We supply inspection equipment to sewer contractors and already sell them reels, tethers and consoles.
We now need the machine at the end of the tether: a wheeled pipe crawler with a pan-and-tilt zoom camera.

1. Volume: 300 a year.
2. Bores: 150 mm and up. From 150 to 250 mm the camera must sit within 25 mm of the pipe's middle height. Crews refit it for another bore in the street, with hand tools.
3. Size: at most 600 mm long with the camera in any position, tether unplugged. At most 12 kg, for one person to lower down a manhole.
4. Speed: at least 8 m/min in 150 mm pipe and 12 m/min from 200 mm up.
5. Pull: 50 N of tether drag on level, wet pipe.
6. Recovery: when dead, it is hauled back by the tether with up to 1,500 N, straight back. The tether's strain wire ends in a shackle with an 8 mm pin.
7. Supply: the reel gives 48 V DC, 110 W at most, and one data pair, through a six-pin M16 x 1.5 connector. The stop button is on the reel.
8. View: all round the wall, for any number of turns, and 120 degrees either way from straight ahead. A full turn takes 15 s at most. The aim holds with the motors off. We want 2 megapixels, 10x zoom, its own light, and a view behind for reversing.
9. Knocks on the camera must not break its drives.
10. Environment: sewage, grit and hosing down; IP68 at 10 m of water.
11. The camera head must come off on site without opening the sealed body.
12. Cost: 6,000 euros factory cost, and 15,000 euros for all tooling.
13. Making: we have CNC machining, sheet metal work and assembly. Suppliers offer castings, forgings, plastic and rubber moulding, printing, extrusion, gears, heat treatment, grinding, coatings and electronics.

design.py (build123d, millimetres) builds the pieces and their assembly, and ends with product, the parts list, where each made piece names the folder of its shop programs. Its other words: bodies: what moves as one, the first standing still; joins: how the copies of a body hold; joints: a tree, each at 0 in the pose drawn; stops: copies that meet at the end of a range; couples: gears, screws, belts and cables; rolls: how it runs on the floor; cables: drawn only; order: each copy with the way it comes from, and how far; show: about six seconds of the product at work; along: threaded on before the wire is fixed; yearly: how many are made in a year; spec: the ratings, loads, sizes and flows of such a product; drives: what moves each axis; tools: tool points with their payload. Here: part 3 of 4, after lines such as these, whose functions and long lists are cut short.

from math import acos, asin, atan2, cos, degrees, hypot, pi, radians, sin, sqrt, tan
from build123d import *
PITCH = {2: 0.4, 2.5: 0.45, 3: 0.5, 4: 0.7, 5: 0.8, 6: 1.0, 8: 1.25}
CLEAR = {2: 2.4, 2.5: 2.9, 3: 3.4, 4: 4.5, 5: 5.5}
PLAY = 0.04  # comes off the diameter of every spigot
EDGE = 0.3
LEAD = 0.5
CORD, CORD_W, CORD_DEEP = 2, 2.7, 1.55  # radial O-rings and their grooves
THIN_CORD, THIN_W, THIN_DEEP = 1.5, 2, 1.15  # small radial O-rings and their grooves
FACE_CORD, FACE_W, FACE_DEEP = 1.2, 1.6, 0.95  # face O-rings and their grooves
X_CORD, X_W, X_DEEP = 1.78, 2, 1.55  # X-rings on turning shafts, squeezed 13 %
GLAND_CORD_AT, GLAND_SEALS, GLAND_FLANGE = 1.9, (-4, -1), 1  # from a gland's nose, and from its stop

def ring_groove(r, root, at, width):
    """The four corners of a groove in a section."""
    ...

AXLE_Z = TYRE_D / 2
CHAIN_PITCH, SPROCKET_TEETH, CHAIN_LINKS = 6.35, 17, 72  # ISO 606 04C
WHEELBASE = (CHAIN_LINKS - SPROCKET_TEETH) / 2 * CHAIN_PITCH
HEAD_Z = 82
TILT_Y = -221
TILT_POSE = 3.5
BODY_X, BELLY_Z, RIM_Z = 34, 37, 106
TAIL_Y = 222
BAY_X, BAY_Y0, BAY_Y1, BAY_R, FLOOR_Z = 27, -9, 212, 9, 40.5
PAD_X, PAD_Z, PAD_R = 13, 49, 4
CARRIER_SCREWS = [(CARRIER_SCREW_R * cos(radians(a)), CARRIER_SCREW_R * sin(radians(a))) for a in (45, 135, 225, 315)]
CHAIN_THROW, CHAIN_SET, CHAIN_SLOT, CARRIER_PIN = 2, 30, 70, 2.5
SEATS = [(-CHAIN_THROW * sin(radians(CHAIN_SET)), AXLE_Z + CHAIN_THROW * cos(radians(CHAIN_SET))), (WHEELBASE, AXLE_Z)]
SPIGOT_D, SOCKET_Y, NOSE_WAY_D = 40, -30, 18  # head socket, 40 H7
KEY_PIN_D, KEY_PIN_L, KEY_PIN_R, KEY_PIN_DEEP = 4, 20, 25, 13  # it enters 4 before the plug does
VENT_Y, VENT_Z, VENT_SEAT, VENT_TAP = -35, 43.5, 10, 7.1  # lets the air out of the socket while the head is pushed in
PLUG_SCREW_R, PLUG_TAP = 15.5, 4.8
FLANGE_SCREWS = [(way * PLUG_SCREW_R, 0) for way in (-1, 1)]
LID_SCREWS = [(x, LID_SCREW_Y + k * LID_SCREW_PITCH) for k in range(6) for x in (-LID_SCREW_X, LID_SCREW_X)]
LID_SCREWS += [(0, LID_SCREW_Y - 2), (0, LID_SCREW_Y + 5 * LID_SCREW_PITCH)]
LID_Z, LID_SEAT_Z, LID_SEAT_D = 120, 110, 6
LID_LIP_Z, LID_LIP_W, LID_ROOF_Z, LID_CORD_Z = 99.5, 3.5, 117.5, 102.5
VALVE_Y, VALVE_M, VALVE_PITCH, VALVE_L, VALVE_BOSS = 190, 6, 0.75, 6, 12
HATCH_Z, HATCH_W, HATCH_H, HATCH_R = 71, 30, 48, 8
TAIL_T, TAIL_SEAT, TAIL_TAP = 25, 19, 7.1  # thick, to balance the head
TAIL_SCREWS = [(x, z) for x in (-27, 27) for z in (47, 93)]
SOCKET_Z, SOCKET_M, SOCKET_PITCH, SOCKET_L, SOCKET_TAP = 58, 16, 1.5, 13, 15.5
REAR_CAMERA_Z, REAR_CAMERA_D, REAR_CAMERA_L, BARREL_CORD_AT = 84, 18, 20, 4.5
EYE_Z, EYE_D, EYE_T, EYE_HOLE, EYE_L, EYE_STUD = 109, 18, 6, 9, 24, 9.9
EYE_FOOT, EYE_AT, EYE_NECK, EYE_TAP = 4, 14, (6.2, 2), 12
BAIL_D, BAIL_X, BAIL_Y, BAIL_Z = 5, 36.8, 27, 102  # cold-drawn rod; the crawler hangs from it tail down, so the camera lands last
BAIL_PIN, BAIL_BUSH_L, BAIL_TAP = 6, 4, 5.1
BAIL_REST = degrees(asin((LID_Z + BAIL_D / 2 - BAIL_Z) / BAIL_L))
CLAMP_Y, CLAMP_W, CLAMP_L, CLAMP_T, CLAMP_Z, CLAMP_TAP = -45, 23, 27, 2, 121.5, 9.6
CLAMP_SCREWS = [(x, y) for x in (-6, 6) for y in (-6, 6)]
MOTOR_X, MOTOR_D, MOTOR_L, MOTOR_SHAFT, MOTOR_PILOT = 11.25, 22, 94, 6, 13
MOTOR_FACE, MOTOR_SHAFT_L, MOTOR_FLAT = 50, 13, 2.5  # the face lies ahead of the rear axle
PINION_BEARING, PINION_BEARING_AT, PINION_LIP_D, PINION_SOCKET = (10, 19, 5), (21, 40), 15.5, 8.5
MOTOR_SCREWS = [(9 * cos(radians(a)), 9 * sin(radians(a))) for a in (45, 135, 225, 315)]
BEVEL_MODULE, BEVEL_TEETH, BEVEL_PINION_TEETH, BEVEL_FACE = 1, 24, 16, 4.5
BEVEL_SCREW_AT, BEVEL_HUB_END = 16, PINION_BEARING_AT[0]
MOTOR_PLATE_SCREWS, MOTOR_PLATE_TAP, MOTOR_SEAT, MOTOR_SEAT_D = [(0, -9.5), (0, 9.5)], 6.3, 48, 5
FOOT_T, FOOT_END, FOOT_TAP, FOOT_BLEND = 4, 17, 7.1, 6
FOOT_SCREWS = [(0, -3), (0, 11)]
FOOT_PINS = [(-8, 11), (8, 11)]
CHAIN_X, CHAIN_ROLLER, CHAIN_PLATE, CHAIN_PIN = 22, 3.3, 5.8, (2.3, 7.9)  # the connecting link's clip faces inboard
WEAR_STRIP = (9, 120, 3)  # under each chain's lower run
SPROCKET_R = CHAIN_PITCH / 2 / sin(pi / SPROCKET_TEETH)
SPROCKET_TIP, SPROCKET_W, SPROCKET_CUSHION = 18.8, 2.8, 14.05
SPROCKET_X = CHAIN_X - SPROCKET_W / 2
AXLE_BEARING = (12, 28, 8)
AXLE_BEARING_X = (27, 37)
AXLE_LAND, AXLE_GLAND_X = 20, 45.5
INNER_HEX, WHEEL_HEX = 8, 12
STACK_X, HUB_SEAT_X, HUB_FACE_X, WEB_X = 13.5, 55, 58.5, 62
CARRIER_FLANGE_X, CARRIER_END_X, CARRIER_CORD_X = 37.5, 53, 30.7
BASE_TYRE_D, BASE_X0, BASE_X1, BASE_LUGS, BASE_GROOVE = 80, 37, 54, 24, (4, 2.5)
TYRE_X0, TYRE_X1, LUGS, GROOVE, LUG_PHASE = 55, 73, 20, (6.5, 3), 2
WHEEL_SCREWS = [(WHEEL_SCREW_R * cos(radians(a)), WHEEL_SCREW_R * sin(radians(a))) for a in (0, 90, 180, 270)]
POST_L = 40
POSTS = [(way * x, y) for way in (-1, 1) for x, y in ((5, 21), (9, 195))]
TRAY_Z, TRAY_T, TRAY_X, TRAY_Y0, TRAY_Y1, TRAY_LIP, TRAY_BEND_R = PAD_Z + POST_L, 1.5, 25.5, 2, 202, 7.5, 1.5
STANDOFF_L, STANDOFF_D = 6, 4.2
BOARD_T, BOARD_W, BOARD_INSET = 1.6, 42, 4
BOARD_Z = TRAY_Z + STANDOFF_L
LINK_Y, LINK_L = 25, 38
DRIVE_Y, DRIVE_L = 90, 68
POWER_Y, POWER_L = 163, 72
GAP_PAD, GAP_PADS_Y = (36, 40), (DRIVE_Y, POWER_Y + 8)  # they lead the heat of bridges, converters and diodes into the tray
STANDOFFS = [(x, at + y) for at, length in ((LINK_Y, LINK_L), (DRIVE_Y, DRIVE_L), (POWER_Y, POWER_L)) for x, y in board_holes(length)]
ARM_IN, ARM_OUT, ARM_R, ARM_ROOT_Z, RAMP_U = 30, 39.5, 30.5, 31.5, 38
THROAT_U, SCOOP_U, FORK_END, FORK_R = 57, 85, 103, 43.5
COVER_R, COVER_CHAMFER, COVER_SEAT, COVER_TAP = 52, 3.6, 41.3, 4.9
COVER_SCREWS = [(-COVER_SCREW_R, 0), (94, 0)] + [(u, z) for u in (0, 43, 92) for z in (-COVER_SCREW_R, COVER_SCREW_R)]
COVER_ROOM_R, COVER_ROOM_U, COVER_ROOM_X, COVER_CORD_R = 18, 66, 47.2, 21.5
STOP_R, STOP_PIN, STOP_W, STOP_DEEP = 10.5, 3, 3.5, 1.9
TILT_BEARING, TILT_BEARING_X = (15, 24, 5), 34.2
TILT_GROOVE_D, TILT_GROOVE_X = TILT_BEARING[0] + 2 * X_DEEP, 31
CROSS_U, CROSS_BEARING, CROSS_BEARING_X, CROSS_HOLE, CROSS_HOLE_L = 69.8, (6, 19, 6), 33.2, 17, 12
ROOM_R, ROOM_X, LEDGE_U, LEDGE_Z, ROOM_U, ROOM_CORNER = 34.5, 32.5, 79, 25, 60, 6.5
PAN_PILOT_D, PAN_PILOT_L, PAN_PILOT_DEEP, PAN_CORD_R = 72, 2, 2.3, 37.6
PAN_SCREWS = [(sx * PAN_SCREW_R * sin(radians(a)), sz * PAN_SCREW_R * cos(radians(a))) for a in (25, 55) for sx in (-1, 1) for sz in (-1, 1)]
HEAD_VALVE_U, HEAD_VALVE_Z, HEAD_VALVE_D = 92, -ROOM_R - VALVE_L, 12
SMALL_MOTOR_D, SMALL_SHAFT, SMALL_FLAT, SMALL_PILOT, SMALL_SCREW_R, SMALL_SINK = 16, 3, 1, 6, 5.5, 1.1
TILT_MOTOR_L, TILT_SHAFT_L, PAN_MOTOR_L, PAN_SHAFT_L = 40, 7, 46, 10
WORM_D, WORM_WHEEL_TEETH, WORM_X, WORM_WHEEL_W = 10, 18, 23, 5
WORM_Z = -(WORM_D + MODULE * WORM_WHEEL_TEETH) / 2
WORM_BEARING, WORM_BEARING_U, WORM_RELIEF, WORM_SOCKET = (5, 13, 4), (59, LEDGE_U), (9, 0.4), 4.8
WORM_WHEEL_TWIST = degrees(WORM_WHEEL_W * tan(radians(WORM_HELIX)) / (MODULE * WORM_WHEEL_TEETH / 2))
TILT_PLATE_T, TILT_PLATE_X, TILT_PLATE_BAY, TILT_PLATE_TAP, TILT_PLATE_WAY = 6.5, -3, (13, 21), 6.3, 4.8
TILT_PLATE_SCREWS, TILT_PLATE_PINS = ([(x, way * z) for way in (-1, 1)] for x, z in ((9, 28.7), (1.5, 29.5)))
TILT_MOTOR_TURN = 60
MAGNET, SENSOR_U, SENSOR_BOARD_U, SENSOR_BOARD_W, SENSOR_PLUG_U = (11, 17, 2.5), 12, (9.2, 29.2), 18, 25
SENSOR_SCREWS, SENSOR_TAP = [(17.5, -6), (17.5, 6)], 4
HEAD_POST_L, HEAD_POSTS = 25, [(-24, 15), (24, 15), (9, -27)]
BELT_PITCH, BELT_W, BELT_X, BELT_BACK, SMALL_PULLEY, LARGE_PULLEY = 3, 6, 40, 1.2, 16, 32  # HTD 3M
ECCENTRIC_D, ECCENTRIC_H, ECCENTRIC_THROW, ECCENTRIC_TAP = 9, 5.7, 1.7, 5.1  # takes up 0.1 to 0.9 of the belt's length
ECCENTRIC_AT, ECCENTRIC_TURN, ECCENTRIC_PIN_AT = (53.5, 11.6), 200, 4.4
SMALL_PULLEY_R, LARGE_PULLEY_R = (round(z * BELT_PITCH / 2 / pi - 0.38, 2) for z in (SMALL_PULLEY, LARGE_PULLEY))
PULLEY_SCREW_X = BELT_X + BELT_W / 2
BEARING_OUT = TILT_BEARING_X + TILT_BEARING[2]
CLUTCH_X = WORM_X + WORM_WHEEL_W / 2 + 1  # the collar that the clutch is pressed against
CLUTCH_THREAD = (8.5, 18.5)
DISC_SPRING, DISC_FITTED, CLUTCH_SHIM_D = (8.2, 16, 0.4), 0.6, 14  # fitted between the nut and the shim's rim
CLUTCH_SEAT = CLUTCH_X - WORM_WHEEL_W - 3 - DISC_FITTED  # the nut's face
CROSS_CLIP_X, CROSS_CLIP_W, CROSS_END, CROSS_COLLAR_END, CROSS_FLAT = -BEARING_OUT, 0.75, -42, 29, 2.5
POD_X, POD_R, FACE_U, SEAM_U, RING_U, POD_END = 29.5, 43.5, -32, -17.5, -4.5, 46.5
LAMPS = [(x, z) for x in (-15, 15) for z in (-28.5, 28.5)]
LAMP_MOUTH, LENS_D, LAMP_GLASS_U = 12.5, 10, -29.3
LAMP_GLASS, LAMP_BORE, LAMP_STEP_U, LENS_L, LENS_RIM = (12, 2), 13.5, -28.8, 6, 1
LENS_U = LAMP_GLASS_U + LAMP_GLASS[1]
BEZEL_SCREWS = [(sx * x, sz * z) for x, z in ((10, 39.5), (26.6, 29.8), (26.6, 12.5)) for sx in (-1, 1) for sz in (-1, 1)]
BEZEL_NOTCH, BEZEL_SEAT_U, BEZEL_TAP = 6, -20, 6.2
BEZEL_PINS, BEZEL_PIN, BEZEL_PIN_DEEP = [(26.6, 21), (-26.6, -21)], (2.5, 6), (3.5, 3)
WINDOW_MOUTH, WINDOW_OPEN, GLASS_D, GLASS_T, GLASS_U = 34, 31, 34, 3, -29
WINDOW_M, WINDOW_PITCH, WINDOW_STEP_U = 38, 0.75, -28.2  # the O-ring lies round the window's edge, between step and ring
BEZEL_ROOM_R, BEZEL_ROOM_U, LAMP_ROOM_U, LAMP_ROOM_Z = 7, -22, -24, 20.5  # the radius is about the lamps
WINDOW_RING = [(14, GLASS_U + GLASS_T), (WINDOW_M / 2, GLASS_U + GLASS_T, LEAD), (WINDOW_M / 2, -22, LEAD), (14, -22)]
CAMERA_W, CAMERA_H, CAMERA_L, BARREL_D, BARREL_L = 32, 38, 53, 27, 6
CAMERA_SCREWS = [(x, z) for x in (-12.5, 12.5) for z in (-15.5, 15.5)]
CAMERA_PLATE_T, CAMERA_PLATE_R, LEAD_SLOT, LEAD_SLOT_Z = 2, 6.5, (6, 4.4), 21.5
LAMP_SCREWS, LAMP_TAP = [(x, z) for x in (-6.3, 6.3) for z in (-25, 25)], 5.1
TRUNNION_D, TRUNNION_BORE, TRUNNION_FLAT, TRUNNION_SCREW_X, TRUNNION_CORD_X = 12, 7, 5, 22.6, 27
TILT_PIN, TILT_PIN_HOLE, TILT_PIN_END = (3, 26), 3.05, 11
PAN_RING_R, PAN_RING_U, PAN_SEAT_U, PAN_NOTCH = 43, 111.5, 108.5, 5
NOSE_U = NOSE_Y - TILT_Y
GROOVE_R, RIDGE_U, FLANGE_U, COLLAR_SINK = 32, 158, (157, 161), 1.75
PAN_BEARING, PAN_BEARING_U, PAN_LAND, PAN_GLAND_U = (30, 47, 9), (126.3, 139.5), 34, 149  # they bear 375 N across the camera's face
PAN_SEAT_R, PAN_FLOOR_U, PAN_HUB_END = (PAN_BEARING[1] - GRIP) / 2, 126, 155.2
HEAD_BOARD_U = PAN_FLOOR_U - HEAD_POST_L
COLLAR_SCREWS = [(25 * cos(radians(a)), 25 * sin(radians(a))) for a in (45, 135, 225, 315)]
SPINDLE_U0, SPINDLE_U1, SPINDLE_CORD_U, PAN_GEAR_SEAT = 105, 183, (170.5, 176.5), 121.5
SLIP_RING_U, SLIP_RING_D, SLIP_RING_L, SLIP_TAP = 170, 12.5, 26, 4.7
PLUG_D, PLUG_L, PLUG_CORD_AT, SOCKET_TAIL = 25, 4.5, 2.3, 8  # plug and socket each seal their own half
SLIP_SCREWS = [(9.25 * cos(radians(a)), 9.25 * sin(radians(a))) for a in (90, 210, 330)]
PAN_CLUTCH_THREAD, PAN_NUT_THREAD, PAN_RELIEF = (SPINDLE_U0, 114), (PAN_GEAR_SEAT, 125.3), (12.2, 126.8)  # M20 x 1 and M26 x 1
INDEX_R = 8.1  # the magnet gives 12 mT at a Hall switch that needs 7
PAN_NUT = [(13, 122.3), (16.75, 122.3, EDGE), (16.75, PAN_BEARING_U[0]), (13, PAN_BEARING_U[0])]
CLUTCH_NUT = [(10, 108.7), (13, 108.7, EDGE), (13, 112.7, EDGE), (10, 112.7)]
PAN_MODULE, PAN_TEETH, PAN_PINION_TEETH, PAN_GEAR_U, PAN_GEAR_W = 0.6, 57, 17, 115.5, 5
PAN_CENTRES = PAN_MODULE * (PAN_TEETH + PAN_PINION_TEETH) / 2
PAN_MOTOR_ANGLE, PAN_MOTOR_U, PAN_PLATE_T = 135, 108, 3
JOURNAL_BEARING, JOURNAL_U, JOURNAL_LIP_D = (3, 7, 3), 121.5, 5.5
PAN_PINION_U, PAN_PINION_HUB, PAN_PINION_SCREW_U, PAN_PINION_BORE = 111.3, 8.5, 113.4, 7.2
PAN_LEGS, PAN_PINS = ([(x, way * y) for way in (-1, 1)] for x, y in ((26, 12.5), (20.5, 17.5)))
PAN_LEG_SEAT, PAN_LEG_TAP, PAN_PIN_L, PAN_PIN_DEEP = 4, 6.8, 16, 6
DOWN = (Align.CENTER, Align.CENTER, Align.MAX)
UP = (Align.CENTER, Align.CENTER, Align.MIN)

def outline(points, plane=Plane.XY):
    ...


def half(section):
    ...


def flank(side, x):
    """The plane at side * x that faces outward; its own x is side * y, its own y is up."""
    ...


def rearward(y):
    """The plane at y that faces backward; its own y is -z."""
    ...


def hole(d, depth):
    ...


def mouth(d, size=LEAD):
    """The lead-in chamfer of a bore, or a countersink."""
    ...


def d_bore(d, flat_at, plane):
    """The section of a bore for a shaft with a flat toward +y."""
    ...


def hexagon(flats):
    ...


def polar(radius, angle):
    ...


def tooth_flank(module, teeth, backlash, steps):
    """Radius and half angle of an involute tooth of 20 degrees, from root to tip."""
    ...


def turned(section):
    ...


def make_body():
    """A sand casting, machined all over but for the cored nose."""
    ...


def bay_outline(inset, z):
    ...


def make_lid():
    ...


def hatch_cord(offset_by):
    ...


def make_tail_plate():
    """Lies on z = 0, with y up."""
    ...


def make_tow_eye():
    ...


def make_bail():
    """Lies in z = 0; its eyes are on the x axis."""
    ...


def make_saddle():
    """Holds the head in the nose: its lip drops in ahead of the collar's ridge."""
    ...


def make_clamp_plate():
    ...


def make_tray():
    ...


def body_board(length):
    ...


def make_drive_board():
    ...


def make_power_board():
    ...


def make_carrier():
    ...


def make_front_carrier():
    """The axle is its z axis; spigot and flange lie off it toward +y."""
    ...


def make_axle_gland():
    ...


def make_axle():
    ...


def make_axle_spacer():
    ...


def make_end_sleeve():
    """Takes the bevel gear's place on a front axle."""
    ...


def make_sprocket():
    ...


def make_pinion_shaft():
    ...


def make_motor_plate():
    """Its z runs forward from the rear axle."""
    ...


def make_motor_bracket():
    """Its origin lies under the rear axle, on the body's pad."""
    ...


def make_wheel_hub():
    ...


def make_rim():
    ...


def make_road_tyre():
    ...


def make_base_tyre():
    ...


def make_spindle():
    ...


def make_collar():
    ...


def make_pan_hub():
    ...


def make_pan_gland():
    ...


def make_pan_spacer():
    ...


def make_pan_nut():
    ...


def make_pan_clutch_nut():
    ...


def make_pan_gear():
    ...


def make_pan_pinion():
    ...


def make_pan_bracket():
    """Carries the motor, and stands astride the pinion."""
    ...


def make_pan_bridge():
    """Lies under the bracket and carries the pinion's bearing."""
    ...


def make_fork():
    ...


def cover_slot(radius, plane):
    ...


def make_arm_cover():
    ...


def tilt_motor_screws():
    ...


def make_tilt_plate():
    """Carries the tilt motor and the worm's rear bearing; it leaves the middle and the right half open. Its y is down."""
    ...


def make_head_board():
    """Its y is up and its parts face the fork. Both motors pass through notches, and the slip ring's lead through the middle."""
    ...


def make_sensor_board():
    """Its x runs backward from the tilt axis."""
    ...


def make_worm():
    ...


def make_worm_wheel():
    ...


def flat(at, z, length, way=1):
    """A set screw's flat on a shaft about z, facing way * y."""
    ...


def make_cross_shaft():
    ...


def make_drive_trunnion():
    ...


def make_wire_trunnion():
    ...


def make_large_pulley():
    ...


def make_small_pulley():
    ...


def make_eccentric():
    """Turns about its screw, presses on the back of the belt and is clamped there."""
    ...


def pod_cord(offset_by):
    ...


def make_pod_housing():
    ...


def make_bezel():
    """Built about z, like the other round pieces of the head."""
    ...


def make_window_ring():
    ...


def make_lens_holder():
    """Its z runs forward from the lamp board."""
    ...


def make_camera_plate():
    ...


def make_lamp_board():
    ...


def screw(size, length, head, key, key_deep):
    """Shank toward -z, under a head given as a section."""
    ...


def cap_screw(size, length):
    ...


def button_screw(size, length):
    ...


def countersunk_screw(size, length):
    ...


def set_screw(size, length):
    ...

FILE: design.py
def ring(bore, outside, width):
    return turned([(bore / 2, 0), (outside / 2, 0), (outside / 2, width), (bore / 2, width)])


def pin(d, length):
    return turned([(0, 0), (d / 2, 0, 0.2), (d / 2, length, 0.2), (0, length)])


def bearing(bore, outside, width):
    """Inner ring and outer ring."""
    between = bore + 0.32 * (outside - bore)
    return ring(bore, between, width), ring(between + 0.6, outside, width)


def o_ring(bore, cord):
    with BuildPart() as part:
        Torus((bore + cord) / 2, cord / 2)
    return part.part


def x_ring(shaft):
    """A four-lobed ring, at the radius that its groove gives it."""
    with BuildPart() as part:
        with BuildSketch(Plane.XZ):
            with Locations(((shaft + X_DEEP) / 2, 0)):
                Rectangle(0.7 * X_CORD, 0.7 * X_CORD)
                with GridLocations(0.56 * X_CORD, 0.56 * X_CORD, 2, 2):
                    Circle(0.22 * X_CORD)
        revolve(axis=Axis.Z)
    return part.part


def laid_o_ring(path, cord):
    """An O-ring as it lies in a groove that isn't round."""
    wire = path.face().outer_wire()
    with BuildPart() as part:
        with BuildSketch(Plane(wire @ 0, z_dir=wire % 0)):
            Circle(cord / 2)
        sweep(path=wire)
    return part.part


def hex_post(length):
    """M3 spacer, male and female."""
    with BuildPart() as part:
        with BuildSketch():
            hexagon(5.5)
        extrude(amount=length)
        Cylinder(1.5, 6, align=DOWN)
        with Locations((0, 0, length)):
            hole(3, 8)
    return part.part


def thin_nut(size, flats, high):
    with BuildPart() as part:
        with BuildSketch():
            hexagon(flats)
            Circle(size / 2, mode=Mode.SUBTRACT)
        extrude(amount=high)
    return part.part


def e_clip():
    with BuildPart() as part:
        with BuildSketch():
            Circle(5.5)
            Circle(2.5, mode=Mode.SUBTRACT)
            Rectangle(6, 4.1, align=(Align.MIN, Align.CENTER), mode=Mode.SUBTRACT)
        extrude(amount=0.7)
    return part.part


def gearmotor(d, length, pilot, screws, size, shaft, shaft_l, flat_l):
    """Case and output shaft. The face lies on z = 0; the shaft points to -z, with its flat toward +y."""
    r = d / 2
    with BuildPart() as case:
        revolve(half([(shaft / 2 + 0.05, -1.5), ((pilot - PLAY) / 2, -1.5, EDGE), ((pilot - PLAY) / 2, 0), (r, 0, EDGE), (r, 0.42 * length),
                      (r - 0.3, 0.42 * length), (r - 0.3, 0.9 * length), (r - 0.8, 0.9 * length), (r - 0.8, length, LEAD), (0, length),
                      (0, 8.05), (shaft / 2 + 0.05, 8.05)]), Axis.Z)
        with Locations([Pos(x, y) * Rot(180, 0, 0) for x, y in screws]):
            hole(size, 2 * size + 0.5)
    with BuildPart() as output:
        revolve(half([(0, -shaft_l), (shaft / 2, -shaft_l, 0.2), (shaft / 2, 8), (0, 8)]), Axis.Z)
        flat(shaft / 2 - 0.5, -shaft_l, 2 * flat_l)
    return case.part, output.part


def bevel_gear(teeth, mate, first_tooth, hub):
    """Straight bevel teeth whose cone has its apex at the origin. hub gives the section behind and inside the teeth."""
    cone = atan2(teeth, mate)
    back_r, pitch_z = BEVEL_MODULE * teeth / 2 / cos(cone), BEVEL_MODULE * mate / 2
    toe = 1 - BEVEL_FACE / hypot(BEVEL_MODULE * teeth / 2, pitch_z)
    side = tooth_flank(BEVEL_MODULE, teeth / cos(cone), 0.12, 3)
    heel = [(r * cos(cone), pitch_z - (r - back_r) * sin(cone), a / cos(cone)) for r, a in side]
    (root_r, root_z), (tip_r, tip_z, _) = (heel[0][0] - 0.15 * cos(cone), heel[0][1] + 0.15 * sin(cone)), heel[-1]
    with BuildPart() as part:
        revolve(half([(root_r * toe, root_z * toe), (tip_r * toe, tip_z * toe), (tip_r, tip_z), (root_r, root_z), *hub]), Axis.Z)
        sections = []
        for level in (0.9 * tip_z * toe, 1.02 * root_z):
            wall = [(r * level / z, pi / teeth - a) for r, z, a in heel]
            wall.append((wall[-1][0] * 1.05, wall[-1][1]))
            sections.append(outline([polar(r, -a) for r, a in wall] + [polar(r, a) for r, a in reversed(wall)], Plane.XY.offset(level)))
        gap = Solid.make_loft([s.face().outer_wire() for s in sections], ruled=True)
        with PolarLocations(0, teeth, first_tooth + 180 / teeth):
            add(gap, mode=Mode.SUBTRACT)
    return part.part


def crown_wheel():
    face = SPROCKET_X - MOTOR_X
    hub = [(10.8, face), (0, face), (0, STACK_X - MOTOR_X), (6, STACK_X - MOTOR_X, EDGE), (6, 6.3)]
    with BuildPart() as part:
        add(bevel_gear(BEVEL_TEETH, BEVEL_PINION_TEETH, 0, hub))
        with BuildSketch():
            hexagon(INNER_HEX)
        extrude(amount=face, mode=Mode.SUBTRACT)
    return part.part


def bevel_pinion():
    """Its D bore carries the torque; its hub thrusts against the shaft's shoulder, and the set screw only keeps it on."""
    hub = [(5.5, 13.5), (5.5, BEVEL_HUB_END, EDGE), (0, BEVEL_HUB_END), (0, 8.8), (MOTOR_SHAFT / 2, 8.8)]
    with BuildPart() as part:
        add(bevel_gear(BEVEL_PINION_TEETH, BEVEL_TEETH, 180 / BEVEL_PINION_TEETH, hub))
        extrude(d_bore(MOTOR_SHAFT, MOTOR_FLAT, Plane.XY), BEVEL_HUB_END, dir=(0, 0, 1), mode=Mode.SUBTRACT)
        with Locations(rearward(6) * Pos(0, -BEVEL_SCREW_AT)):
            hole(3, 6)
    return part.part


def chain():
    """Round the front sprocket at the origin and the rear one along +y."""
    run, wrap = WHEELBASE / CHAIN_PITCH, SPROCKET_TEETH / 2
    rollers = []
    for k in range(CHAIN_LINKS // 2):
        turn = max(k - run, 0) / wrap * pi
        rollers.append((-SPROCKET_R * cos(turn), min(k, run) * CHAIN_PITCH + SPROCKET_R * sin(turn)))
    rollers += [(-x, WHEELBASE - y) for x, y in rollers]
    links = [Pos((a[0] + b[0]) / 2, (a[1] + b[1]) / 2) * Rot(0, 0, degrees(atan2(b[1] - a[1], b[0] - a[0])))
             for a, b in zip(rollers, rollers[1:] + rollers[:1])]
    with BuildPart() as part:
        for first, inside in ((0, 1.6), (1, 2.4)):
            with BuildSketch(Plane.XY.offset(inside), Plane.XY.offset(-inside - 0.8)):
                with Locations(links[first::2]):
                    SlotCenterToCenter(CHAIN_PITCH, CHAIN_PLATE - 0.4 * first)
            extrude(amount=0.8)
        with Locations(rollers):
            Cylinder(CHAIN_PIN[0] / 2, CHAIN_PIN[1])
        # the rollers that lie in the sprockets are left out
        with Locations([(x, y) for x, y in rollers if SPROCKET_TIP < y < WHEELBASE - SPROCKET_TIP]):
            Cylinder(CHAIN_ROLLER / 2, 3.2)
    return part.part


def belt_runs(grow):
    """The straight runs from large pulley to small pulley to eccentric and back, so far outside the belt's toothed side."""
    u, z = polar(ECCENTRIC_THROW, radians(ECCENTRIC_TURN))
    wheels = [(Vector(0, 0), LARGE_PULLEY_R + grow), (Vector(0, CROSS_U), SMALL_PULLEY_R + grow),
              (Vector(-ECCENTRIC_AT[1] - z, ECCENTRIC_AT[0] + u), grow - BELT_BACK - ECCENTRIC_D / 2)]
    runs = []
    for (a, a_r), (b, b_r) in zip(wheels, wheels[1:] + wheels[:1]):
        outward = (b - a).normalized().rotate(Axis.Z, -degrees(acos((a_r - b_r) / (b - a).length)))
        runs.append((a + outward * a_r, b + outward * b_r))
    return runs


def belt():
    """Round the large pulley at the origin and the small one along +y."""
    with BuildPart() as part:
        with BuildSketch():
            for grow, mode in ((BELT_BACK, Mode.ADD), (0.02, Mode.SUBTRACT)):
                runs = belt_runs(grow)
                with BuildLine():
                    for (start, end), (after, _) in zip(runs, runs[1:] + runs[:1]):
                        Line(start, end)
                        TangentArc(end, after, tangent=end - start)
                make_face(mode=mode)
            # the teeth that lie in the pulleys are left out
            teeth = [start + (end - start).normalized() * along for start, end in belt_runs(0) for along in range(2, int((end - start).length), BELT_PITCH)]
            with Locations([at for at in teeth if at.length > LARGE_PULLEY_R + 1.5 and (at - Vector(0, CROSS_U)).length > SMALL_PULLEY_R + 1.5]):
                Circle(0.9)
        extrude(amount=BELT_W - 0.2)
    return part.part


def slip_ring():
    """Stator, with its flange on z = 0, and rotor."""
    r = SLIP_RING_D / 2
    with BuildPart() as stator:
        revolve(half([(2.55, -SLIP_RING_L), (r, -SLIP_RING_L, EDGE), (r, 0), (12, 0), (12, 2), (0, 2), (0, -4), (4.05, -4),
                      (4.05, -SLIP_RING_L + 2), (2.55, -SLIP_RING_L + 2)]), Axis.Z)
        with Locations([(x, y, 2) for x, y in SLIP_SCREWS]):
            hole(CLEAR[2], 2)
    return stator.part, turned([(0, -SLIP_RING_L - 4), (2.5, -SLIP_RING_L - 4), (2.5, -SLIP_RING_L + 2.05), (4, -SLIP_RING_L + 2.05),
                                (4, -4.05), (0, -4.05)])


def flanged(section):
    """A bulkhead part on two screws, with its flange on z = 0."""
    with BuildPart() as part:
        revolve(half(section), Axis.Z)
        with BuildSketch():
            SlotCenterToCenter(2 * PLUG_SCREW_R, 7)
            Circle(11, mode=Mode.SUBTRACT)
        extrude(amount=2)
        with Locations([(x, y, 2) for x, y in FLANGE_SCREWS]):
            hole(CLEAR[3], 2)
    return part.part


def sealed_barrel(d, length, cord_at):
    """The start of a section: a spigot below z = 0, with its O-ring groove."""
    r = (d - PLAY) / 2
    return [(0, -length), (r, -length, LEAD), *ring_groove(r, d / 2 - THIN_DEEP, -cord_at, THIN_W), (r, 0)]


def head_plug():
    return flanged([*sealed_barrel(PLUG_D, PLUG_L, PLUG_CORD_AT), (14, 0), (14, 2), (7, 2), (7, 10, LEAD), (0, 10)])


def head_socket():
    return flanged([*sealed_barrel(NOSE_WAY_D, SOCKET_TAIL, BARREL_CORD_AT), (12, 0), (12, 2), (9, 2), (9, 5.8), (7.05, 5.8, EDGE), (7.05, -2.1), (0, -2.1)])


def tail_socket():
    r = SOCKET_M / 2
    return turned([(0, -SOCKET_L), (r, -SOCKET_L, LEAD), (r, 0), (11.5, 0), (11.5, 5, LEAD), (9.5, 5), (9.5, 20, LEAD), (7, 20), (7, 10), (0, 10)])


def rear_camera():
    return flanged([*sealed_barrel(REAR_CAMERA_D, REAR_CAMERA_L, BARREL_CORD_AT), (12, 0), (12, 9, 1), (10, 9), (10, 8.3), (4.5, 8.3), (4, 7.5), (0, 7.5)])


def fill_valve():
    return screw(VALVE_M, VALVE_L, [(VALVE_M / 2, 0), (5, 0), (5, 3, LEAD), (0, 3)], 4, 2)


def zoom_camera():
    """Its front face lies on z = 0 and it looks toward -z."""
    with BuildPart() as part:
        with BuildSketch():
            RectangleRounded(CAMERA_W, CAMERA_H, 2)
        extrude(amount=CAMERA_L)
        Cylinder(BARREL_D / 2, BARREL_L, align=DOWN)
        with Locations(Pos(0, 0, -BARREL_L) * Rot(180, 0, 0)):
            mouth(16, 3)
        with Locations([Pos(x, y) * Rot(180, 0, 0) for x, y in CAMERA_SCREWS]):
            hole(2, 4.5)
    return part.part


def lamp_lens():
    return turned([(0, 0), (LENS_D / 2, 0), (LENS_D / 2, LENS_RIM), (4.4, LENS_RIM), (3, LENS_L), (2.5, LENS_L), (2, LENS_L - 2.5), (0, LENS_L - 2)])

def link_module():
    with BuildPart() as part:
        add(body_board(LINK_L))
        with Locations((0, 0, BOARD_T)):
            Box(26, 30, 7, align=UP)
    return part.part


def wear_strip():
    with BuildPart() as part:
        Box(*WEAR_STRIP, align=UP)
    return part.part


def disc_spring():
    """As it sits: its bore stands on the nut, and its cone bears on the shim's rim."""
    bore, d, t = DISC_SPRING
    rise = (DISC_FITTED - t) * (d - bore) / (CLUTCH_SHIM_D - bore)
    return turned([(bore / 2, 0), (d / 2, rise), (d / 2, rise + t), (bore / 2, t)])


def gap_pad():
    """As it lies pressed between tray and board."""
    with BuildPart() as part:
        Box(*GAP_PAD, STANDOFF_L - TRAY_T, align=UP)
    return part.part


def desiccant():
    with BuildPart() as part:
        Box(14, 26, 4, align=UP)
        fillet(part.edges().filter_by(Axis.Z), 2)
    return part.part


# ================================================================ places
FLIP = Rot(180, 0, 0)
ON_X = {1: Rot(0, 90, 0), -1: Rot(0, -90, 0)}  # z outward, on the left (+x) and on the right
ON_Y = Rot(-90, 0, 0)  # z backward, y down
STATIONS = [(side, y) for side in (1, -1) for y in (0, WHEELBASE)]
AXLES = [Pos(0, y, AXLE_Z) * ON_X[side] for side, y in STATIONS]
AXLE_SEATS = [Pos(0, y, z) * ON_X[side] for side in (1, -1) for y, z in SEATS]
FRONT_CARRIERS = [Pos(0, 0, AXLE_Z) * flank(side, 0).location * Rot(0, 0, side * CHAIN_SET) for side in (1, -1)]
MOTOR_PLATE = Pos(0, WHEELBASE, AXLE_Z) * Rot(90, 0, 0)
MOTORS = [MOTOR_PLATE * Pos(side * MOTOR_X, 0) for side in (1, -1)]
HEAD_SOCKET = Pos(0, SOCKET_Y, HEAD_Z) * Rot(90, 0, 0) * Rot(0, 0, 90)
TAIL = Pos(0, TAIL_Y, 0) * Rot(0, 0, 180) * Rot(90, 0, 0)
REAR_CAMERA = TAIL * Pos(0, REAR_CAMERA_Z, TAIL_T)
HEAD = Pos(0, TILT_Y, HEAD_Z)
PAN = HEAD * ON_Y
PAN_DRIVE = PAN * Rot(0, 0, PAN_MOTOR_ANGLE)
PAN_MOTOR = PAN_DRIVE * Pos(PAN_CENTRES, 0, 0)
TILT_MOTOR = PAN * Pos(WORM_X, -WORM_Z, 0)
WORM_SHAFT = TILT_MOTOR * Rot(0, 0, -90)
HEAD_BOARD = PAN * Pos(0, 0, HEAD_BOARD_U) * FLIP
SENSOR = HEAD * flank(-1, ARM_OUT).location * Rot(0, 0, 180)
CROSS = HEAD * Pos(0, CROSS_U, 0) * ON_X[1]
POD = HEAD * Rot(TILT_POSE, 0, 0)
FACE = POD * ON_Y
ARMS = [HEAD * ON_X[side] for side in (1, -1)]
TRUNNIONS = [POD * ON_X[side] for side in (1, -1)]
ECCENTRIC = HEAD * flank(1, ARM_OUT).location * Pos(*ECCENTRIC_AT) * Rot(0, 0, ECCENTRIC_TURN)
COVERS = [HEAD, HEAD * Rot(0, 180, 0)]


def up(z):
    return Pos(0, 0, z)


def radial(angle, radius, z):
    """A set screw's place: its top at this radius, pointing at the z axis."""
    return Rot(0, 0, angle) * Pos(radius, 0, z) * Rot(0, 90, 0)


if __name__ == "__main__":
    carrier, front_carrier, axle_gland = make_carrier(), make_front_carrier(), make_axle_gland()
    axle, sprocket, axle_spacer, end_sleeve, pinion_shaft = make_axle(), make_sprocket(), make_axle_spacer(), make_end_sleeve(), make_pinion_shaft()
    wheel_hub, rim, base_tyre, road_tyre = make_wheel_hub(), make_rim(), make_base_tyre(), make_road_tyre()
    arm_cover, lamp_board, lens_holder = make_arm_cover(), make_lamp_board(), make_lens_holder()
    m2x5, m2x6, m2x8 = cap_screw(2, 5), cap_screw(2, 6), cap_screw(2, 8)
    m25x6, m25x8, m25x10 = cap_screw(2.5, 6), cap_screw(2.5, 8), cap_screw(2.5, 10)
    m3x8, m3x10, m3x12, m3x20 = cap_screw(3, 8), cap_screw(3, 10), cap_screw(3, 12), cap_screw(3, 20)
    m4x10, m4x16, m4x25 = cap_screw(4, 10), cap_screw(4, 16), cap_screw(4, 25)
    button3, button3x8, button4, button5 = button_screw(3, 6), button_screw(3, 8), button_screw(4, 8), button_screw(5, 12)
    sunk2, sunk3 = countersunk_screw(2, 6), countersunk_screw(3, 8)
    grub25, grub3, grub3x12 = set_screw(2.5, 3), set_screw(3, 3), set_screw(3, 12)
    axle_inner, axle_outer = bearing(*AXLE_BEARING)
    pinion_inner, pinion_outer = bearing(*PINION_BEARING)
    pan_inner, pan_outer = bearing(*PAN_BEARING)
    journal_inner, journal_outer = bearing(*JOURNAL_BEARING)
    tilt_inner, tilt_outer = bearing(*TILT_BEARING)
    cross_inner, cross_outer = bearing(*CROSS_BEARING)
    worm_inner, worm_outer = bearing(*WORM_BEARING)
    axle_seal, pan_seal, tilt_seal = x_ring(AXLE_LAND), x_ring(PAN_LAND), x_ring(TILT_BEARING[0])
    carrier_cord, spigot_cord, lamp_cord = o_ring(38, CORD), o_ring(36, CORD), o_ring(LAMP_GLASS[0], 1)
    trunnion_cord, barrel_cord, gland_cord = o_ring(9.5, THIN_CORD), o_ring(15, THIN_CORD), o_ring(25, THIN_CORD)
    cover_cord = laid_o_ring(cover_slot(COVER_CORD_R, Plane.YZ), FACE_CORD)
    drive_case, drive_output = gearmotor(MOTOR_D, MOTOR_L, MOTOR_PILOT, MOTOR_SCREWS, 2.5, MOTOR_SHAFT, MOTOR_SHAFT_L, 10)
    small_screws = [(way * SMALL_SCREW_R, 0) for way in (-1, 1)]
    pan_case, pan_output = gearmotor(SMALL_MOTOR_D, PAN_MOTOR_L, SMALL_PILOT, small_screws, 2, SMALL_SHAFT, PAN_SHAFT_L, 8)
    tilt_case, tilt_output = gearmotor(SMALL_MOTOR_D, TILT_MOTOR_L, SMALL_PILOT, small_screws, 2, SMALL_SHAFT, TILT_SHAFT_L, 5)
    slip_stator, slip_rotor = slip_ring()
    crown, pinion, roller_chain, strip = crown_wheel(), bevel_pinion(), chain(), wear_strip()
    axle_washer, hub_washer = ring(4.3, 12, 1), ring(5.3, 15, 1.2)
    pan_lining, tilt_lining = ring(20.1, 26, 1), ring(8.1, 12.5, 1)
    tray_post, head_post, standoff, heat_pad = hex_post(POST_L), hex_post(HEAD_POST_L), ring(3, STANDOFF_D, STANDOFF_L), gap_pad()
    valve, pack, lens, lamp_glass = fill_valve(), desiccant(), lamp_lens(), pin(*LAMP_GLASS)
    dowel, pan_dowel, bezel_dowel, tilt_pin = pin(3, 10), pin(3, PAN_PIN_L), pin(*BEZEL_PIN), pin(*TILT_PIN)
    bail_bush, clutch_nut = ring(4.3, BAIL_PIN, BAIL_BUSH_L), thin_nut(8, 13, 4)
    tilt_motor_u, tilt_screw_u = LEDGE_U + TILT_PLATE_T, LEDGE_U + WORM_BEARING[2] + WORM_RELIEF[1] + 0.06
    plate_u = SEAM_U - CAMERA_PLATE_T

    assembly = Compound(children=[
        # body
        Location() * make_body(),  # Body-1
        Location() * make_lid(),  # Lid-1
        Location() * laid_o_ring(bay_outline(CORD_DEEP - CORD / 2, LID_CORD_Z), CORD),  # Lid O-ring-1
        *[Pos(x, y, LID_SEAT_Z) * m3x10 for x, y in LID_SCREWS],  # Lid screw
        Pos(0, VALVE_Y, LID_Z) * valve,  # Fill valve-1
        Pos(0, LINK_Y, LID_ROOF_Z) * FLIP * pack,  # Desiccant-1
        TAIL * make_tail_plate(),  # Tail plate-1
        TAIL * Pos(0, HATCH_Z, FACE_DEEP / 2) * laid_o_ring(hatch_cord(0), FACE_CORD),  # Tail O-ring-1
        *[TAIL * Pos(x, z, TAIL_SEAT) * m4x25 for x, z in TAIL_SCREWS],  # Tail screw
        TAIL * Pos(0, SOCKET_Z, TAIL_T) * tail_socket(),  # Tether socket-1
        REAR_CAMERA * rear_camera(),  # Rear camera-1
        REAR_CAMERA * up(-BARREL_CORD_AT) * barrel_cord,  # Rear camera O-ring-1
        *[REAR_CAMERA * Pos(x, y, 2) * button3 for x, y in FLANGE_SCREWS],  # Rear camera screw
        TAIL * Pos(0, EYE_Z, TAIL_T) * make_tow_eye(),  # Tow eye-1
        Pos(0, BAIL_Y, BAIL_Z) * Rot(BAIL_REST, 0, 0) * make_bail(),  # Bail-1
        *[Pos(side * BODY_X, BAIL_Y, BAIL_Z) * ON_X[side] * bail_bush for side in (1, -1)],  # Bail bush
        *[Pos(side * (BODY_X + BAIL_BUSH_L), BAIL_Y, BAIL_Z) * ON_X[side] * button4 for side in (1, -1)],  # Bail screw
        Location() * make_saddle(),  # Saddle-1
        Pos(0, CLAMP_Y, CLAMP_Z) * make_clamp_plate(),  # Clamp plate-1
        *[Pos(x, CLAMP_Y + y, CLAMP_Z + CLAMP_T) * m4x16 for x, y in CLAMP_SCREWS],  # Clamp screw
        HEAD_SOCKET * head_socket(),  # Head socket-1
        HEAD_SOCKET * up(-BARREL_CORD_AT) * barrel_cord,  # Socket O-ring-1
        *[HEAD_SOCKET * Pos(x, y, 2) * button3 for x, y in FLANGE_SCREWS],  # Socket screw
        Pos(0, VENT_Y, VENT_Z) * FLIP * button_screw(4, 6),  # Vent screw-1
        # boards
        *[Pos(x, y, PAD_Z) * tray_post for x, y in POSTS],  # Tray post
        up(TRAY_Z) * make_tray(),  # Tray-1
        *[Pos(x, y, TRAY_Z + TRAY_T) * button3x8 for x, y in POSTS],  # Tray screw
        *[Pos(x, y, TRAY_Z) * standoff for x, y in STANDOFFS],  # Standoff
        *[Pos(0, y, TRAY_Z + TRAY_T) * heat_pad for y in GAP_PADS_Y],  # Gap pad
        Pos(0, LINK_Y, BOARD_Z) * link_module(),  # Link module-1
        Pos(0, DRIVE_Y, BOARD_Z) * make_drive_board(),  # Drive board-1
        Pos(0, POWER_Y, BOARD_Z) * make_power_board(),  # Power board-1
        *[Pos(x, y, BOARD_Z + BOARD_T) * button3 for x, y in STANDOFFS],  # Board screw
        # wheel drives
        Pos(0, WHEELBASE, PAD_Z) * make_motor_bracket(),  # Motor bracket-1
        *[Pos(x, WHEELBASE + y, PAD_Z + FOOT_T) * m4x10 for x, y in FOOT_SCREWS],  # Foot screw
        *[Pos(x, WHEELBASE + y, PAD_Z - 5) * dowel for x, y in FOOT_PINS],  # Foot dowel
        MOTOR_PLATE * make_motor_plate(),  # Motor plate-1
        *[MOTOR_PLATE * Pos(x, y, MOTOR_FACE) * m3x12 for x, y in MOTOR_PLATE_SCREWS],  # Motor plate screw
        *[at * up(MOTOR_FACE) * drive_case for at in MOTORS],  # Drive motor
        *[at * up(MOTOR_FACE) * drive_output for at in MOTORS],  # Drive motor shaft
        *[at * Pos(x, y, MOTOR_SEAT) * FLIP * m25x6 for at in MOTORS for x, y in MOTOR_SCREWS],  # Motor screw
        *[at * pinion_shaft for at in MOTORS],  # Pinion shaft
        *[at * up(z) * pinion_outer for at in MOTORS for z in PINION_BEARING_AT],  # Pinion bearing outer
        *[at * up(z) * pinion_inner for at in MOTORS for z in PINION_BEARING_AT],  # Pinion bearing inner
        *[at * pinion for at in MOTORS],  # Bevel pinion
        *[at * radial(90, MOTOR_FLAT + 3, BEVEL_SCREW_AT) * grub3 for at in MOTORS],  # Pinion set screw
        *[at * up(MOTOR_X) * crown for at in AXLES[1::2]],  # Bevel wheel
        *[at * end_sleeve for at in AXLES[0::2]],  # End sleeve
        *[at * up(CHAIN_X) * roller_chain for at in AXLES[0::2]],  # Chain
        *[Pos(side * CHAIN_X, WHEELBASE / 2, FLOOR_Z) * strip for side in (1, -1)],  # Wear strip
        *[at * Rot(0, 0, 0 if y else 180) * sprocket for at, (_, y) in zip(AXLES, STATIONS)],  # Sprocket
        *[at * front_carrier for at in FRONT_CARRIERS],  # Front carrier
        *[at * carrier for at in AXLES[1::2]],  # Carrier
        *[at * up(CARRIER_CORD_X) * carrier_cord for at in AXLE_SEATS],  # Carrier O-ring
        *[at * Pos(x, y, CARRIER_FLANGE_X) * m3x8 for at in AXLE_SEATS for x, y in CARRIER_SCREWS],  # Carrier screw
        *[at * up(x) * axle_outer for at in AXLES for x in AXLE_BEARING_X],  # Axle bearing outer
        *[at * up(x) * axle_inner for at in AXLES for x in AXLE_BEARING_X],  # Axle bearing inner
        *[at * axle_gland for at in AXLES],  # Axle gland
        *[at * up(AXLE_GLAND_X + GLAND_CORD_AT) * gland_cord for at in AXLES],  # Axle gland O-ring
        *[at * up(CARRIER_END_X + x) * axle_seal for at in AXLES for x in GLAND_SEALS],  # Axle seal
        *[at * axle_spacer for at in AXLES],  # Axle spacer
        *[at * axle for at in AXLES],  # Axle
        *[at * up(STACK_X - 1) * axle_washer for at in AXLES],  # Axle washer
        *[at * up(STACK_X - 1) * FLIP * m4x10 for at in AXLES],  # Axle screw
        # wheels
        *[at * wheel_hub for at in AXLES],  # Wheel hub
        *[at * up((BASE_X0 + BASE_X1) / 2) * base_tyre for at in AXLES],  # Base tyre
        *[at * up(WEB_X) * hub_washer for at in AXLES],  # Hub washer
        *[at * up(WEB_X + 1.2) * button5 for at in AXLES],  # Hub screw
        *[at * rim for at in AXLES],  # Rim
        *[at * up((TYRE_X0 + TYRE_X1) / 2) * Rot(0, 0, side * LUG_PHASE) * road_tyre for at, (side, _) in zip(AXLES, STATIONS)],  # Road tyre
        *[at * Pos(x, y, WEB_X) * m4x10 for at in AXLES for x, y in WHEEL_SCREWS],  # Wheel screw
        # pan joint, fixed side
        PAN * make_spindle(),  # Spindle-1
        *[PAN * up(u) * spigot_cord for u in SPINDLE_CORD_U],  # Spigot O-ring
        PAN * Pos(0, KEY_PIN_R, FLANGE_U[0]) * pin(KEY_PIN_D, KEY_PIN_L),  # Locating pin-1
        PAN * Pos(0, -INDEX_R, SPINDLE_U0 - 2) * pin(2, 5),  # Index magnet-1
        PAN * make_collar(),  # Collar-1
        *[PAN * Pos(x, y, NOSE_U - 0.09) * sunk3 for x, y in COLLAR_SCREWS],  # Collar screw
        PAN * up(SLIP_RING_U) * slip_stator,  # Slip ring-1
        PAN * up(SLIP_RING_U) * slip_rotor,  # Slip ring rotor-1
        *[PAN * Pos(x, y, SLIP_RING_U + 2) * m2x6 for x, y in SLIP_SCREWS],  # Slip ring screw
        PAN * up(SPINDLE_U1) * head_plug(),  # Head plug-1
        PAN * up(SPINDLE_U1 - PLUG_CORD_AT) * o_ring(22, THIN_CORD),  # Plug O-ring-1
        *[PAN * Pos(x, y, SPINDLE_U1 + 2) * button3 for x, y in FLANGE_SCREWS],  # Plug screw
        *[PAN * up(u) * pan_inner for u in PAN_BEARING_U],  # Pan bearing inner
        PAN * make_pan_spacer(),  # Pan spacer-1
        PAN * make_pan_nut(),  # Pan nut-1
        PAN_DRIVE * make_pan_gear(),  # Pan gear-1
        *[PAN * up(u) * pan_lining for u in (PAN_GEAR_U + PAN_GEAR_W, PAN_GEAR_U - 1)],  # Pan clutch lining
        PAN * up(PAN_GEAR_U - 2) * ring(20.1, 26, 1),  # Pan clutch shim-1
        PAN * up(PAN_GEAR_U - 2.8) * ring(20.4, 26, 0.8),  # Pan clutch spring-1
        PAN * make_pan_clutch_nut(),  # Pan clutch nut-1
        # pan joint, turning side
        PAN * make_pan_hub(),  # Pan hub-1
        *[PAN * up(u) * pan_outer for u in PAN_BEARING_U],  # Pan bearing outer
        PAN * make_pan_gland(),  # Pan gland-1
        PAN * up(PAN_GLAND_U + GLAND_CORD_AT) * o_ring(44, THIN_CORD),  # Pan gland O-ring-1
        *[PAN * up(PAN_HUB_END + u) * pan_seal for u in GLAND_SEALS],  # Pan seal
        PAN * up(FORK_END - FACE_DEEP / 2) * o_ring(2 * PAN_CORD_R - FACE_CORD, FACE_CORD),  # Pan O-ring-1
        *[PAN * Pos(x, y, PAN_SEAT_U) * m25x10 for x, y in PAN_SCREWS],  # Pan hub screw
        PAN_DRIVE * make_pan_bracket(),  # Pan bracket-1
        PAN_DRIVE * make_pan_bridge(),  # Pan bridge-1
        *[PAN_DRIVE * Pos(x, y, PAN_FLOOR_U + PAN_PIN_DEEP - PAN_PIN_L) * pan_dowel for x, y in PAN_PINS],  # Pan dowel
        *[PAN_DRIVE * Pos(x, y, PAN_MOTOR_U + PAN_LEG_SEAT) * FLIP * m3x20 for x, y in PAN_LEGS],  # Pan bracket screw
        PAN_MOTOR * up(PAN_MOTOR_U) * Rot(0, 0, 90) * FLIP * pan_case,  # Pan motor-1
        PAN_MOTOR * up(PAN_MOTOR_U) * Rot(0, 0, 90) * FLIP * pan_output,  # Pan motor shaft-1
        *[PAN_MOTOR * Pos(0, way * SMALL_SCREW_R, PAN_MOTOR_U + PAN_PLATE_T - 0.06) * sunk2 for way in (-1, 1)],  # Pan motor screw
        PAN_MOTOR * make_pan_pinion(),  # Pan pinion-1
        PAN_MOTOR * radial(0, SMALL_FLAT + 3, PAN_PINION_SCREW_U) * grub25,  # Pan set screw-1
        PAN_MOTOR * up(JOURNAL_U) * journal_outer,  # Journal bearing outer-1
        PAN_MOTOR * up(JOURNAL_U) * journal_inner,  # Journal bearing inner-1
        *[HEAD_BOARD * Pos(x, z, -HEAD_POST_L) * head_post for x, z in HEAD_POSTS],  # Head post
        HEAD_BOARD * make_head_board(),  # Head board-1
        *[HEAD_BOARD * Pos(x, z, BOARD_T) * button3 for x, z in HEAD_POSTS],  # Head board screw
        # fork
        HEAD * make_fork(),  # Fork-1
        *[at * arm_cover for at in COVERS],  # Arm cover
        *[at * Pos(ARM_OUT + FACE_DEEP / 2, 0, 0) * cover_cord for at in COVERS],  # Cover O-ring
        *[at * Pos(COVER_SEAT, u, z) * ON_X[1] * m25x6 for at in COVERS for u, z in COVER_SCREWS],  # Cover screw
        HEAD * Pos(0, HEAD_VALVE_U, HEAD_VALVE_Z) * FLIP * valve,  # Fill valve-2
        HEAD * Pos(-COVER_ROOM_X, 45, -10) * ON_X[1] * pack,  # Desiccant-2
        *[at * up(TILT_BEARING_X) * tilt_outer for at in ARMS],  # Tilt bearing outer
        *[at * up(TILT_GROOVE_X + X_W / 2) * tilt_seal for at in ARMS],  # Tilt seal
        SENSOR * make_sensor_board(),  # Sensor board-1
        *[SENSOR * Pos(u, z, BOARD_T) * m2x5 for u, z in SENSOR_SCREWS],  # Sensor screw
        # tilt drive
        PAN * up(LEDGE_U) * make_tilt_plate(),  # Tilt plate-1
        *[PAN * Pos(x, y, tilt_motor_u) * m3x12 for x, y in TILT_PLATE_SCREWS],  # Tilt plate screw
        *[PAN * Pos(x, y, LEDGE_U - 5) * dowel for x, y in TILT_PLATE_PINS],  # Tilt plate dowel
        TILT_MOTOR * up(tilt_motor_u) * Rot(0, 0, -TILT_MOTOR_TURN) * tilt_case,  # Tilt motor-1
        WORM_SHAFT * up(tilt_motor_u) * tilt_output,  # Tilt motor shaft-1
        *[PAN * Pos(x, y, tilt_screw_u) * FLIP * sunk2 for x, y in tilt_motor_screws()],  # Tilt motor screw
        WORM_SHAFT * make_worm(),  # Worm-1
        *[WORM_SHAFT * up(u) * worm_outer for u in WORM_BEARING_U],  # Worm bearing outer
        *[WORM_SHAFT * up(u) * worm_inner for u in WORM_BEARING_U],  # Worm bearing inner
        CROSS * make_cross_shaft(),  # Cross shaft-1
        CROSS * up(WORM_X - WORM_WHEEL_W / 2) * Rot(0, 0, -WORM_WHEEL_TWIST / 2) * make_worm_wheel(),  # Worm wheel-1
        *[CROSS * up(x) * tilt_lining for x in (CLUTCH_X - 1, CLUTCH_X - WORM_WHEEL_W - 2)],  # Tilt clutch lining
        CROSS * up(CLUTCH_SEAT + DISC_FITTED) * ring(8.1, CLUTCH_SHIM_D, 1),  # Tilt clutch shim-1
        CROSS * up(CLUTCH_SEAT) * disc_spring(),  # Tilt clutch spring-1
        *[CROSS * up(CLUTCH_SEAT - x) * clutch_nut for x in (4, 8)],  # Tilt clutch nut
        *[CROSS * up(x) * cross_inner for x in (CROSS_BEARING_X, -BEARING_OUT)],  # Cross bearing inner
        *[CROSS * up(x) * cross_outer for x in (CROSS_BEARING_X, -BEARING_OUT)],  # Cross bearing outer
        CROSS * up(CROSS_CLIP_X - 0.72) * e_clip(),  # Cross shaft clip-1
        CROSS * make_small_pulley(),  # Small pulley-1
        CROSS * radial(90, CROSS_FLAT + 3, PULLEY_SCREW_X) * grub25,  # Small pulley set screw-1
        ARMS[0] * up(BELT_X + 0.1) * belt(),  # Belt-1
        ECCENTRIC * Pos(ECCENTRIC_THROW, 0) * make_eccentric(),  # Eccentric-1
        ECCENTRIC * up(ECCENTRIC_H) * button_screw(3, 10),  # Eccentric screw-1
        # pod
        TRUNNIONS[0] * make_large_pulley(),  # Large pulley-1
        *[TRUNNIONS[0] * at * tilt_pin for at in (Pos(0, TILT_PIN_END - TILT_PIN[1], TRUNNION_SCREW_X) * ON_Y,
                                                  Pos(-TILT_PIN[1] / 2, 0, PULLEY_SCREW_X) * ON_X[1])],  # Tilt pin
        TRUNNIONS[0] * Pos(0, STOP_R, BELT_X + 0.8) * pin(STOP_PIN, 8),  # Stop pin-1
        TRUNNIONS[0] * make_drive_trunnion(),  # Drive trunnion-1
        TRUNNIONS[1] * make_wire_trunnion(),  # Wire trunnion-1
        TRUNNIONS[1] * up(BELT_X) * ring(*MAGNET),  # Tilt magnet-1
        *[at * up(TRUNNION_CORD_X) * trunnion_cord for at in TRUNNIONS],  # Trunnion O-ring
        *[at * up(TILT_BEARING_X) * tilt_inner for at in TRUNNIONS],  # Tilt bearing inner
        TRUNNIONS[1] * radial(-90, TRUNNION_FLAT + 12, TRUNNION_SCREW_X) * grub3x12,  # Trunnion set screw-1
        POD * make_pod_housing(),  # Pod housing-1
        FACE * up(SEAM_U + FACE_DEEP / 2) * laid_o_ring(pod_cord(0), FACE_CORD),  # Pod O-ring-1
        FACE * up(plate_u) * make_camera_plate(),  # Camera plate-1
        FACE * up(SEAM_U) * zoom_camera(),  # Zoom camera-1
        *[FACE * Pos(x, y, plate_u) * FLIP * m2x5 for x, y in CAMERA_SCREWS],  # Camera screw
        *[FACE * Rot(0, 0, turn) * up(plate_u) * FLIP * lamp_board for turn in (0, 180)],  # Lamp board
        *[FACE * Pos(x, y, plate_u - BOARD_T) * FLIP * m2x8 for x, y in LAMP_SCREWS],  # Lamp screw
        FACE * make_bezel(),  # Bezel-1
        *[FACE * Pos(x, y, BEZEL_SEAT_U) * FLIP * m25x8 for x, y in BEZEL_SCREWS],  # Bezel screw
        *[FACE * Pos(x, -z, SEAM_U + BEZEL_PIN_DEEP[0] - BEZEL_PIN[1]) * bezel_dowel for x, z in BEZEL_PINS],  # Bezel dowel
        *[FACE * Pos(x, y, LAMP_GLASS_U) * lamp_glass for x, y in LAMPS],  # Lamp glass
        *[FACE * Pos(x, y, (LAMP_STEP_U + LENS_U) / 2) * lamp_cord for x, y in LAMPS],  # Lamp O-ring
        *[FACE * Pos(x, y, LENS_U) * lens for x, y in LAMPS],  # Lamp lens
        *[FACE * Pos(x, y, LENS_U + LENS_L) * FLIP * lens_holder for x, y in LAMPS],  # Lens holder
        FACE * up(WINDOW_STEP_U + THIN_W / 2) * o_ring(GLASS_D, THIN_CORD),  # Window O-ring-1
        FACE * up(GLASS_U) * pin(GLASS_D, GLASS_T),  # Window-1
        FACE * make_window_ring(),  # Window ring-1
    ])


# ================================================================ product
def copies(name, first, last=None):
    return [f"{name}-{k}" for k in range(first, (last or first) + 1)]


def nth(name, k, count=1):
    """The k-th set (from 0) of count copies."""
    return copies(name, k * count + 1, (k + 1) * count)


def thread(male, d, pitch, start, end, at=(0, 0)):
    return {"male": male, "d": d, "pitch": pitch, "from": [*at, start], "to": [*at, end]}


def made(name, material, finish, **more):
    return {name: {"folder": name.lower().replace(" ", "_"), "material": material, "finish": finish, **more}}


def bought(name, what, **more):
    return {name: {"bought": what, **more}}


def put(names, way=None, travel=40):
    step = {"put": [names] if isinstance(names, str) else names}
    return {**step, "from": list(way), "travel": travel} if way else step


def group(name, *steps):
    return {"group": name, "steps": list(steps)}


def rings(name, k):
    return [f"{name} outer-{k}", f"{name} inner-{k}"]


def spot(place, x, y, z):
    return [round(v, 2) for v in (place * Pos(x, y, z)).position]


def heading(place, x, y, z):
    return [round(v, 5) for v in (place * Pos(x, y, z)).position - place.position]


ALUMINIUM, STAINLESS, BRASS = "aluminium 6061-T6", "stainless steel 303", "brass C360"
HARD_STAINLESS = "stainless steel 420"  # hardened and ground where the seals run
ANODISED, BRIGHT, BRONZE_TONE, RUBBER = "aluminium", "stainless steel", "#54492f paint", "black rubber"
SEAL = {"material": "rubber NBR", "finish": RUBBER}
STEEL = {"material": "stainless steel 304", "finish": BRIGHT}
DRIVE_MOTOR = "DC gear motor 22 mm 24 V 20 W 6000 rpm, planetary 100:1, with encoder"
PAN_GEARMOTOR = "DC gear motor 16 mm 12 V 2 W 7500 rpm, planetary 439:1, with encoder"
TILT_GEARMOTOR = "DC gear motor 16 mm 12 V 2 W 7800 rpm, planetary 52:1, with encoder"
SMALL_MOTOR_THREADS = [thread(False, 2, PITCH[2], 0, 4.5, (way * SMALL_SCREW_R, 0)) for way in (-1, 1)]

PIECES = {
    **made("Body", "brass CC754S", BRONZE_TONE), **made("Lid", BRASS, BRONZE_TONE),
    **made("Tail plate", "stainless steel 316", BRIGHT, threads=[thread(False, 8, PITCH[8], TAIL_T, TAIL_T - EYE_TAP, (0, EYE_Z))]),
    **made("Tow eye", "stainless steel 316", BRIGHT, threads=[thread(True, 8, PITCH[8], -2, -EYE_STUD)]),
    **made("Bail", "stainless steel 304", BRIGHT), **made("Saddle", ALUMINIUM, ANODISED), **made("Clamp plate", "stainless steel 304", "chrome"),
    **made("Tray", "aluminium 5052-H32", ANODISED), **made("Motor bracket", ALUMINIUM, ANODISED), **made("Motor plate", ALUMINIUM, ANODISED),
    **made("Drive board", "FR4", "green plastic"), **made("Power board", "FR4", "green plastic"), **made("Head board", "FR4", "green plastic"),
    **made("Sensor board", "FR4", "green plastic"),
    **made("Lamp board", "FR4", "white plastic"),
    **made("Carrier", "stainless steel 316", BRIGHT), **made("Front carrier", "stainless steel 316", BRIGHT), **made("Axle gland", "stainless steel 316", BRIGHT),
    **made("Axle", HARD_STAINLESS, BRIGHT), **made("Pinion shaft", "alloy steel 42CrMo4", "blackened steel"),
    **made("Axle spacer", STAINLESS, BRIGHT), **made("End sleeve", STAINLESS, BRIGHT), **made("Sprocket", "alloy steel 42CrMo4", "blackened steel"),
    **made("Wheel hub", ALUMINIUM, ANODISED), **made("Rim", ALUMINIUM, ANODISED),
    **made("Base tyre", "rubber NBR", RUBBER), **made("Road tyre", "rubber NBR", RUBBER),
    **made("Spindle", HARD_STAINLESS, BRIGHT, threads=[thread(True, 20, 1, *PAN_CLUTCH_THREAD), thread(True, 26, 1, *PAN_NUT_THREAD)]),

    **made("Pan nut", BRASS, "brass", threads=[thread(False, 26, 1, PAN_NUT[0][1], PAN_NUT[-1][1])]),
    **made("Pan clutch nut", BRASS, "brass", threads=[thread(False, 20, 1, CLUTCH_NUT[0][1], CLUTCH_NUT[-1][1])]),
    **made("Collar", ALUMINIUM, ANODISED), **made("Pan hub", ALUMINIUM, "chrome"), **made("Pan gland", ALUMINIUM, ANODISED),
    **made("Pan spacer", STAINLESS, BRIGHT), **made("Pan bridge", ALUMINIUM, ANODISED),
    **made("Pan gear", BRASS, "brass"), **made("Pan pinion", STAINLESS, BRIGHT), **made("Pan bracket", ALUMINIUM, ANODISED),
    **made("Fork", ALUMINIUM, ANODISED), **made("Arm cover", ALUMINIUM, ANODISED), **made("Tilt plate", ALUMINIUM, ANODISED),
    **made("Worm", "alloy steel 42CrMo4", "steel"), **made("Worm wheel", "phosphor bronze", "bronze"),
    **made("Cross shaft", STAINLESS, BRIGHT, threads=[thread(True, 8, 1, *CLUTCH_THREAD)]),
    **made("Small pulley", ALUMINIUM, ANODISED), **made("Large pulley", ALUMINIUM, ANODISED), **made("Eccentric", BRASS, "brass"),
    **made("Drive trunnion", "stainless steel 316", BRIGHT), **made("Wire trunnion", "stainless steel 316", BRIGHT),
    **made("Pod housing", ALUMINIUM, ANODISED), **made("Camera plate", "aluminium 5052-H32", "black paint"),
    **made("Lens holder", "acetal (POM)", "white plastic"),
    **made("Bezel", ALUMINIUM, ANODISED, threads=[thread(False, WINDOW_M, WINDOW_PITCH, BEZEL_ROOM_U, GLASS_U + GLASS_T)]),
    **made("Window ring", ALUMINIUM, "black paint", threads=[thread(True, WINDOW_M, WINDOW_PITCH, WINDOW_RING[0][1], WINDOW_RING[-1][1])]),
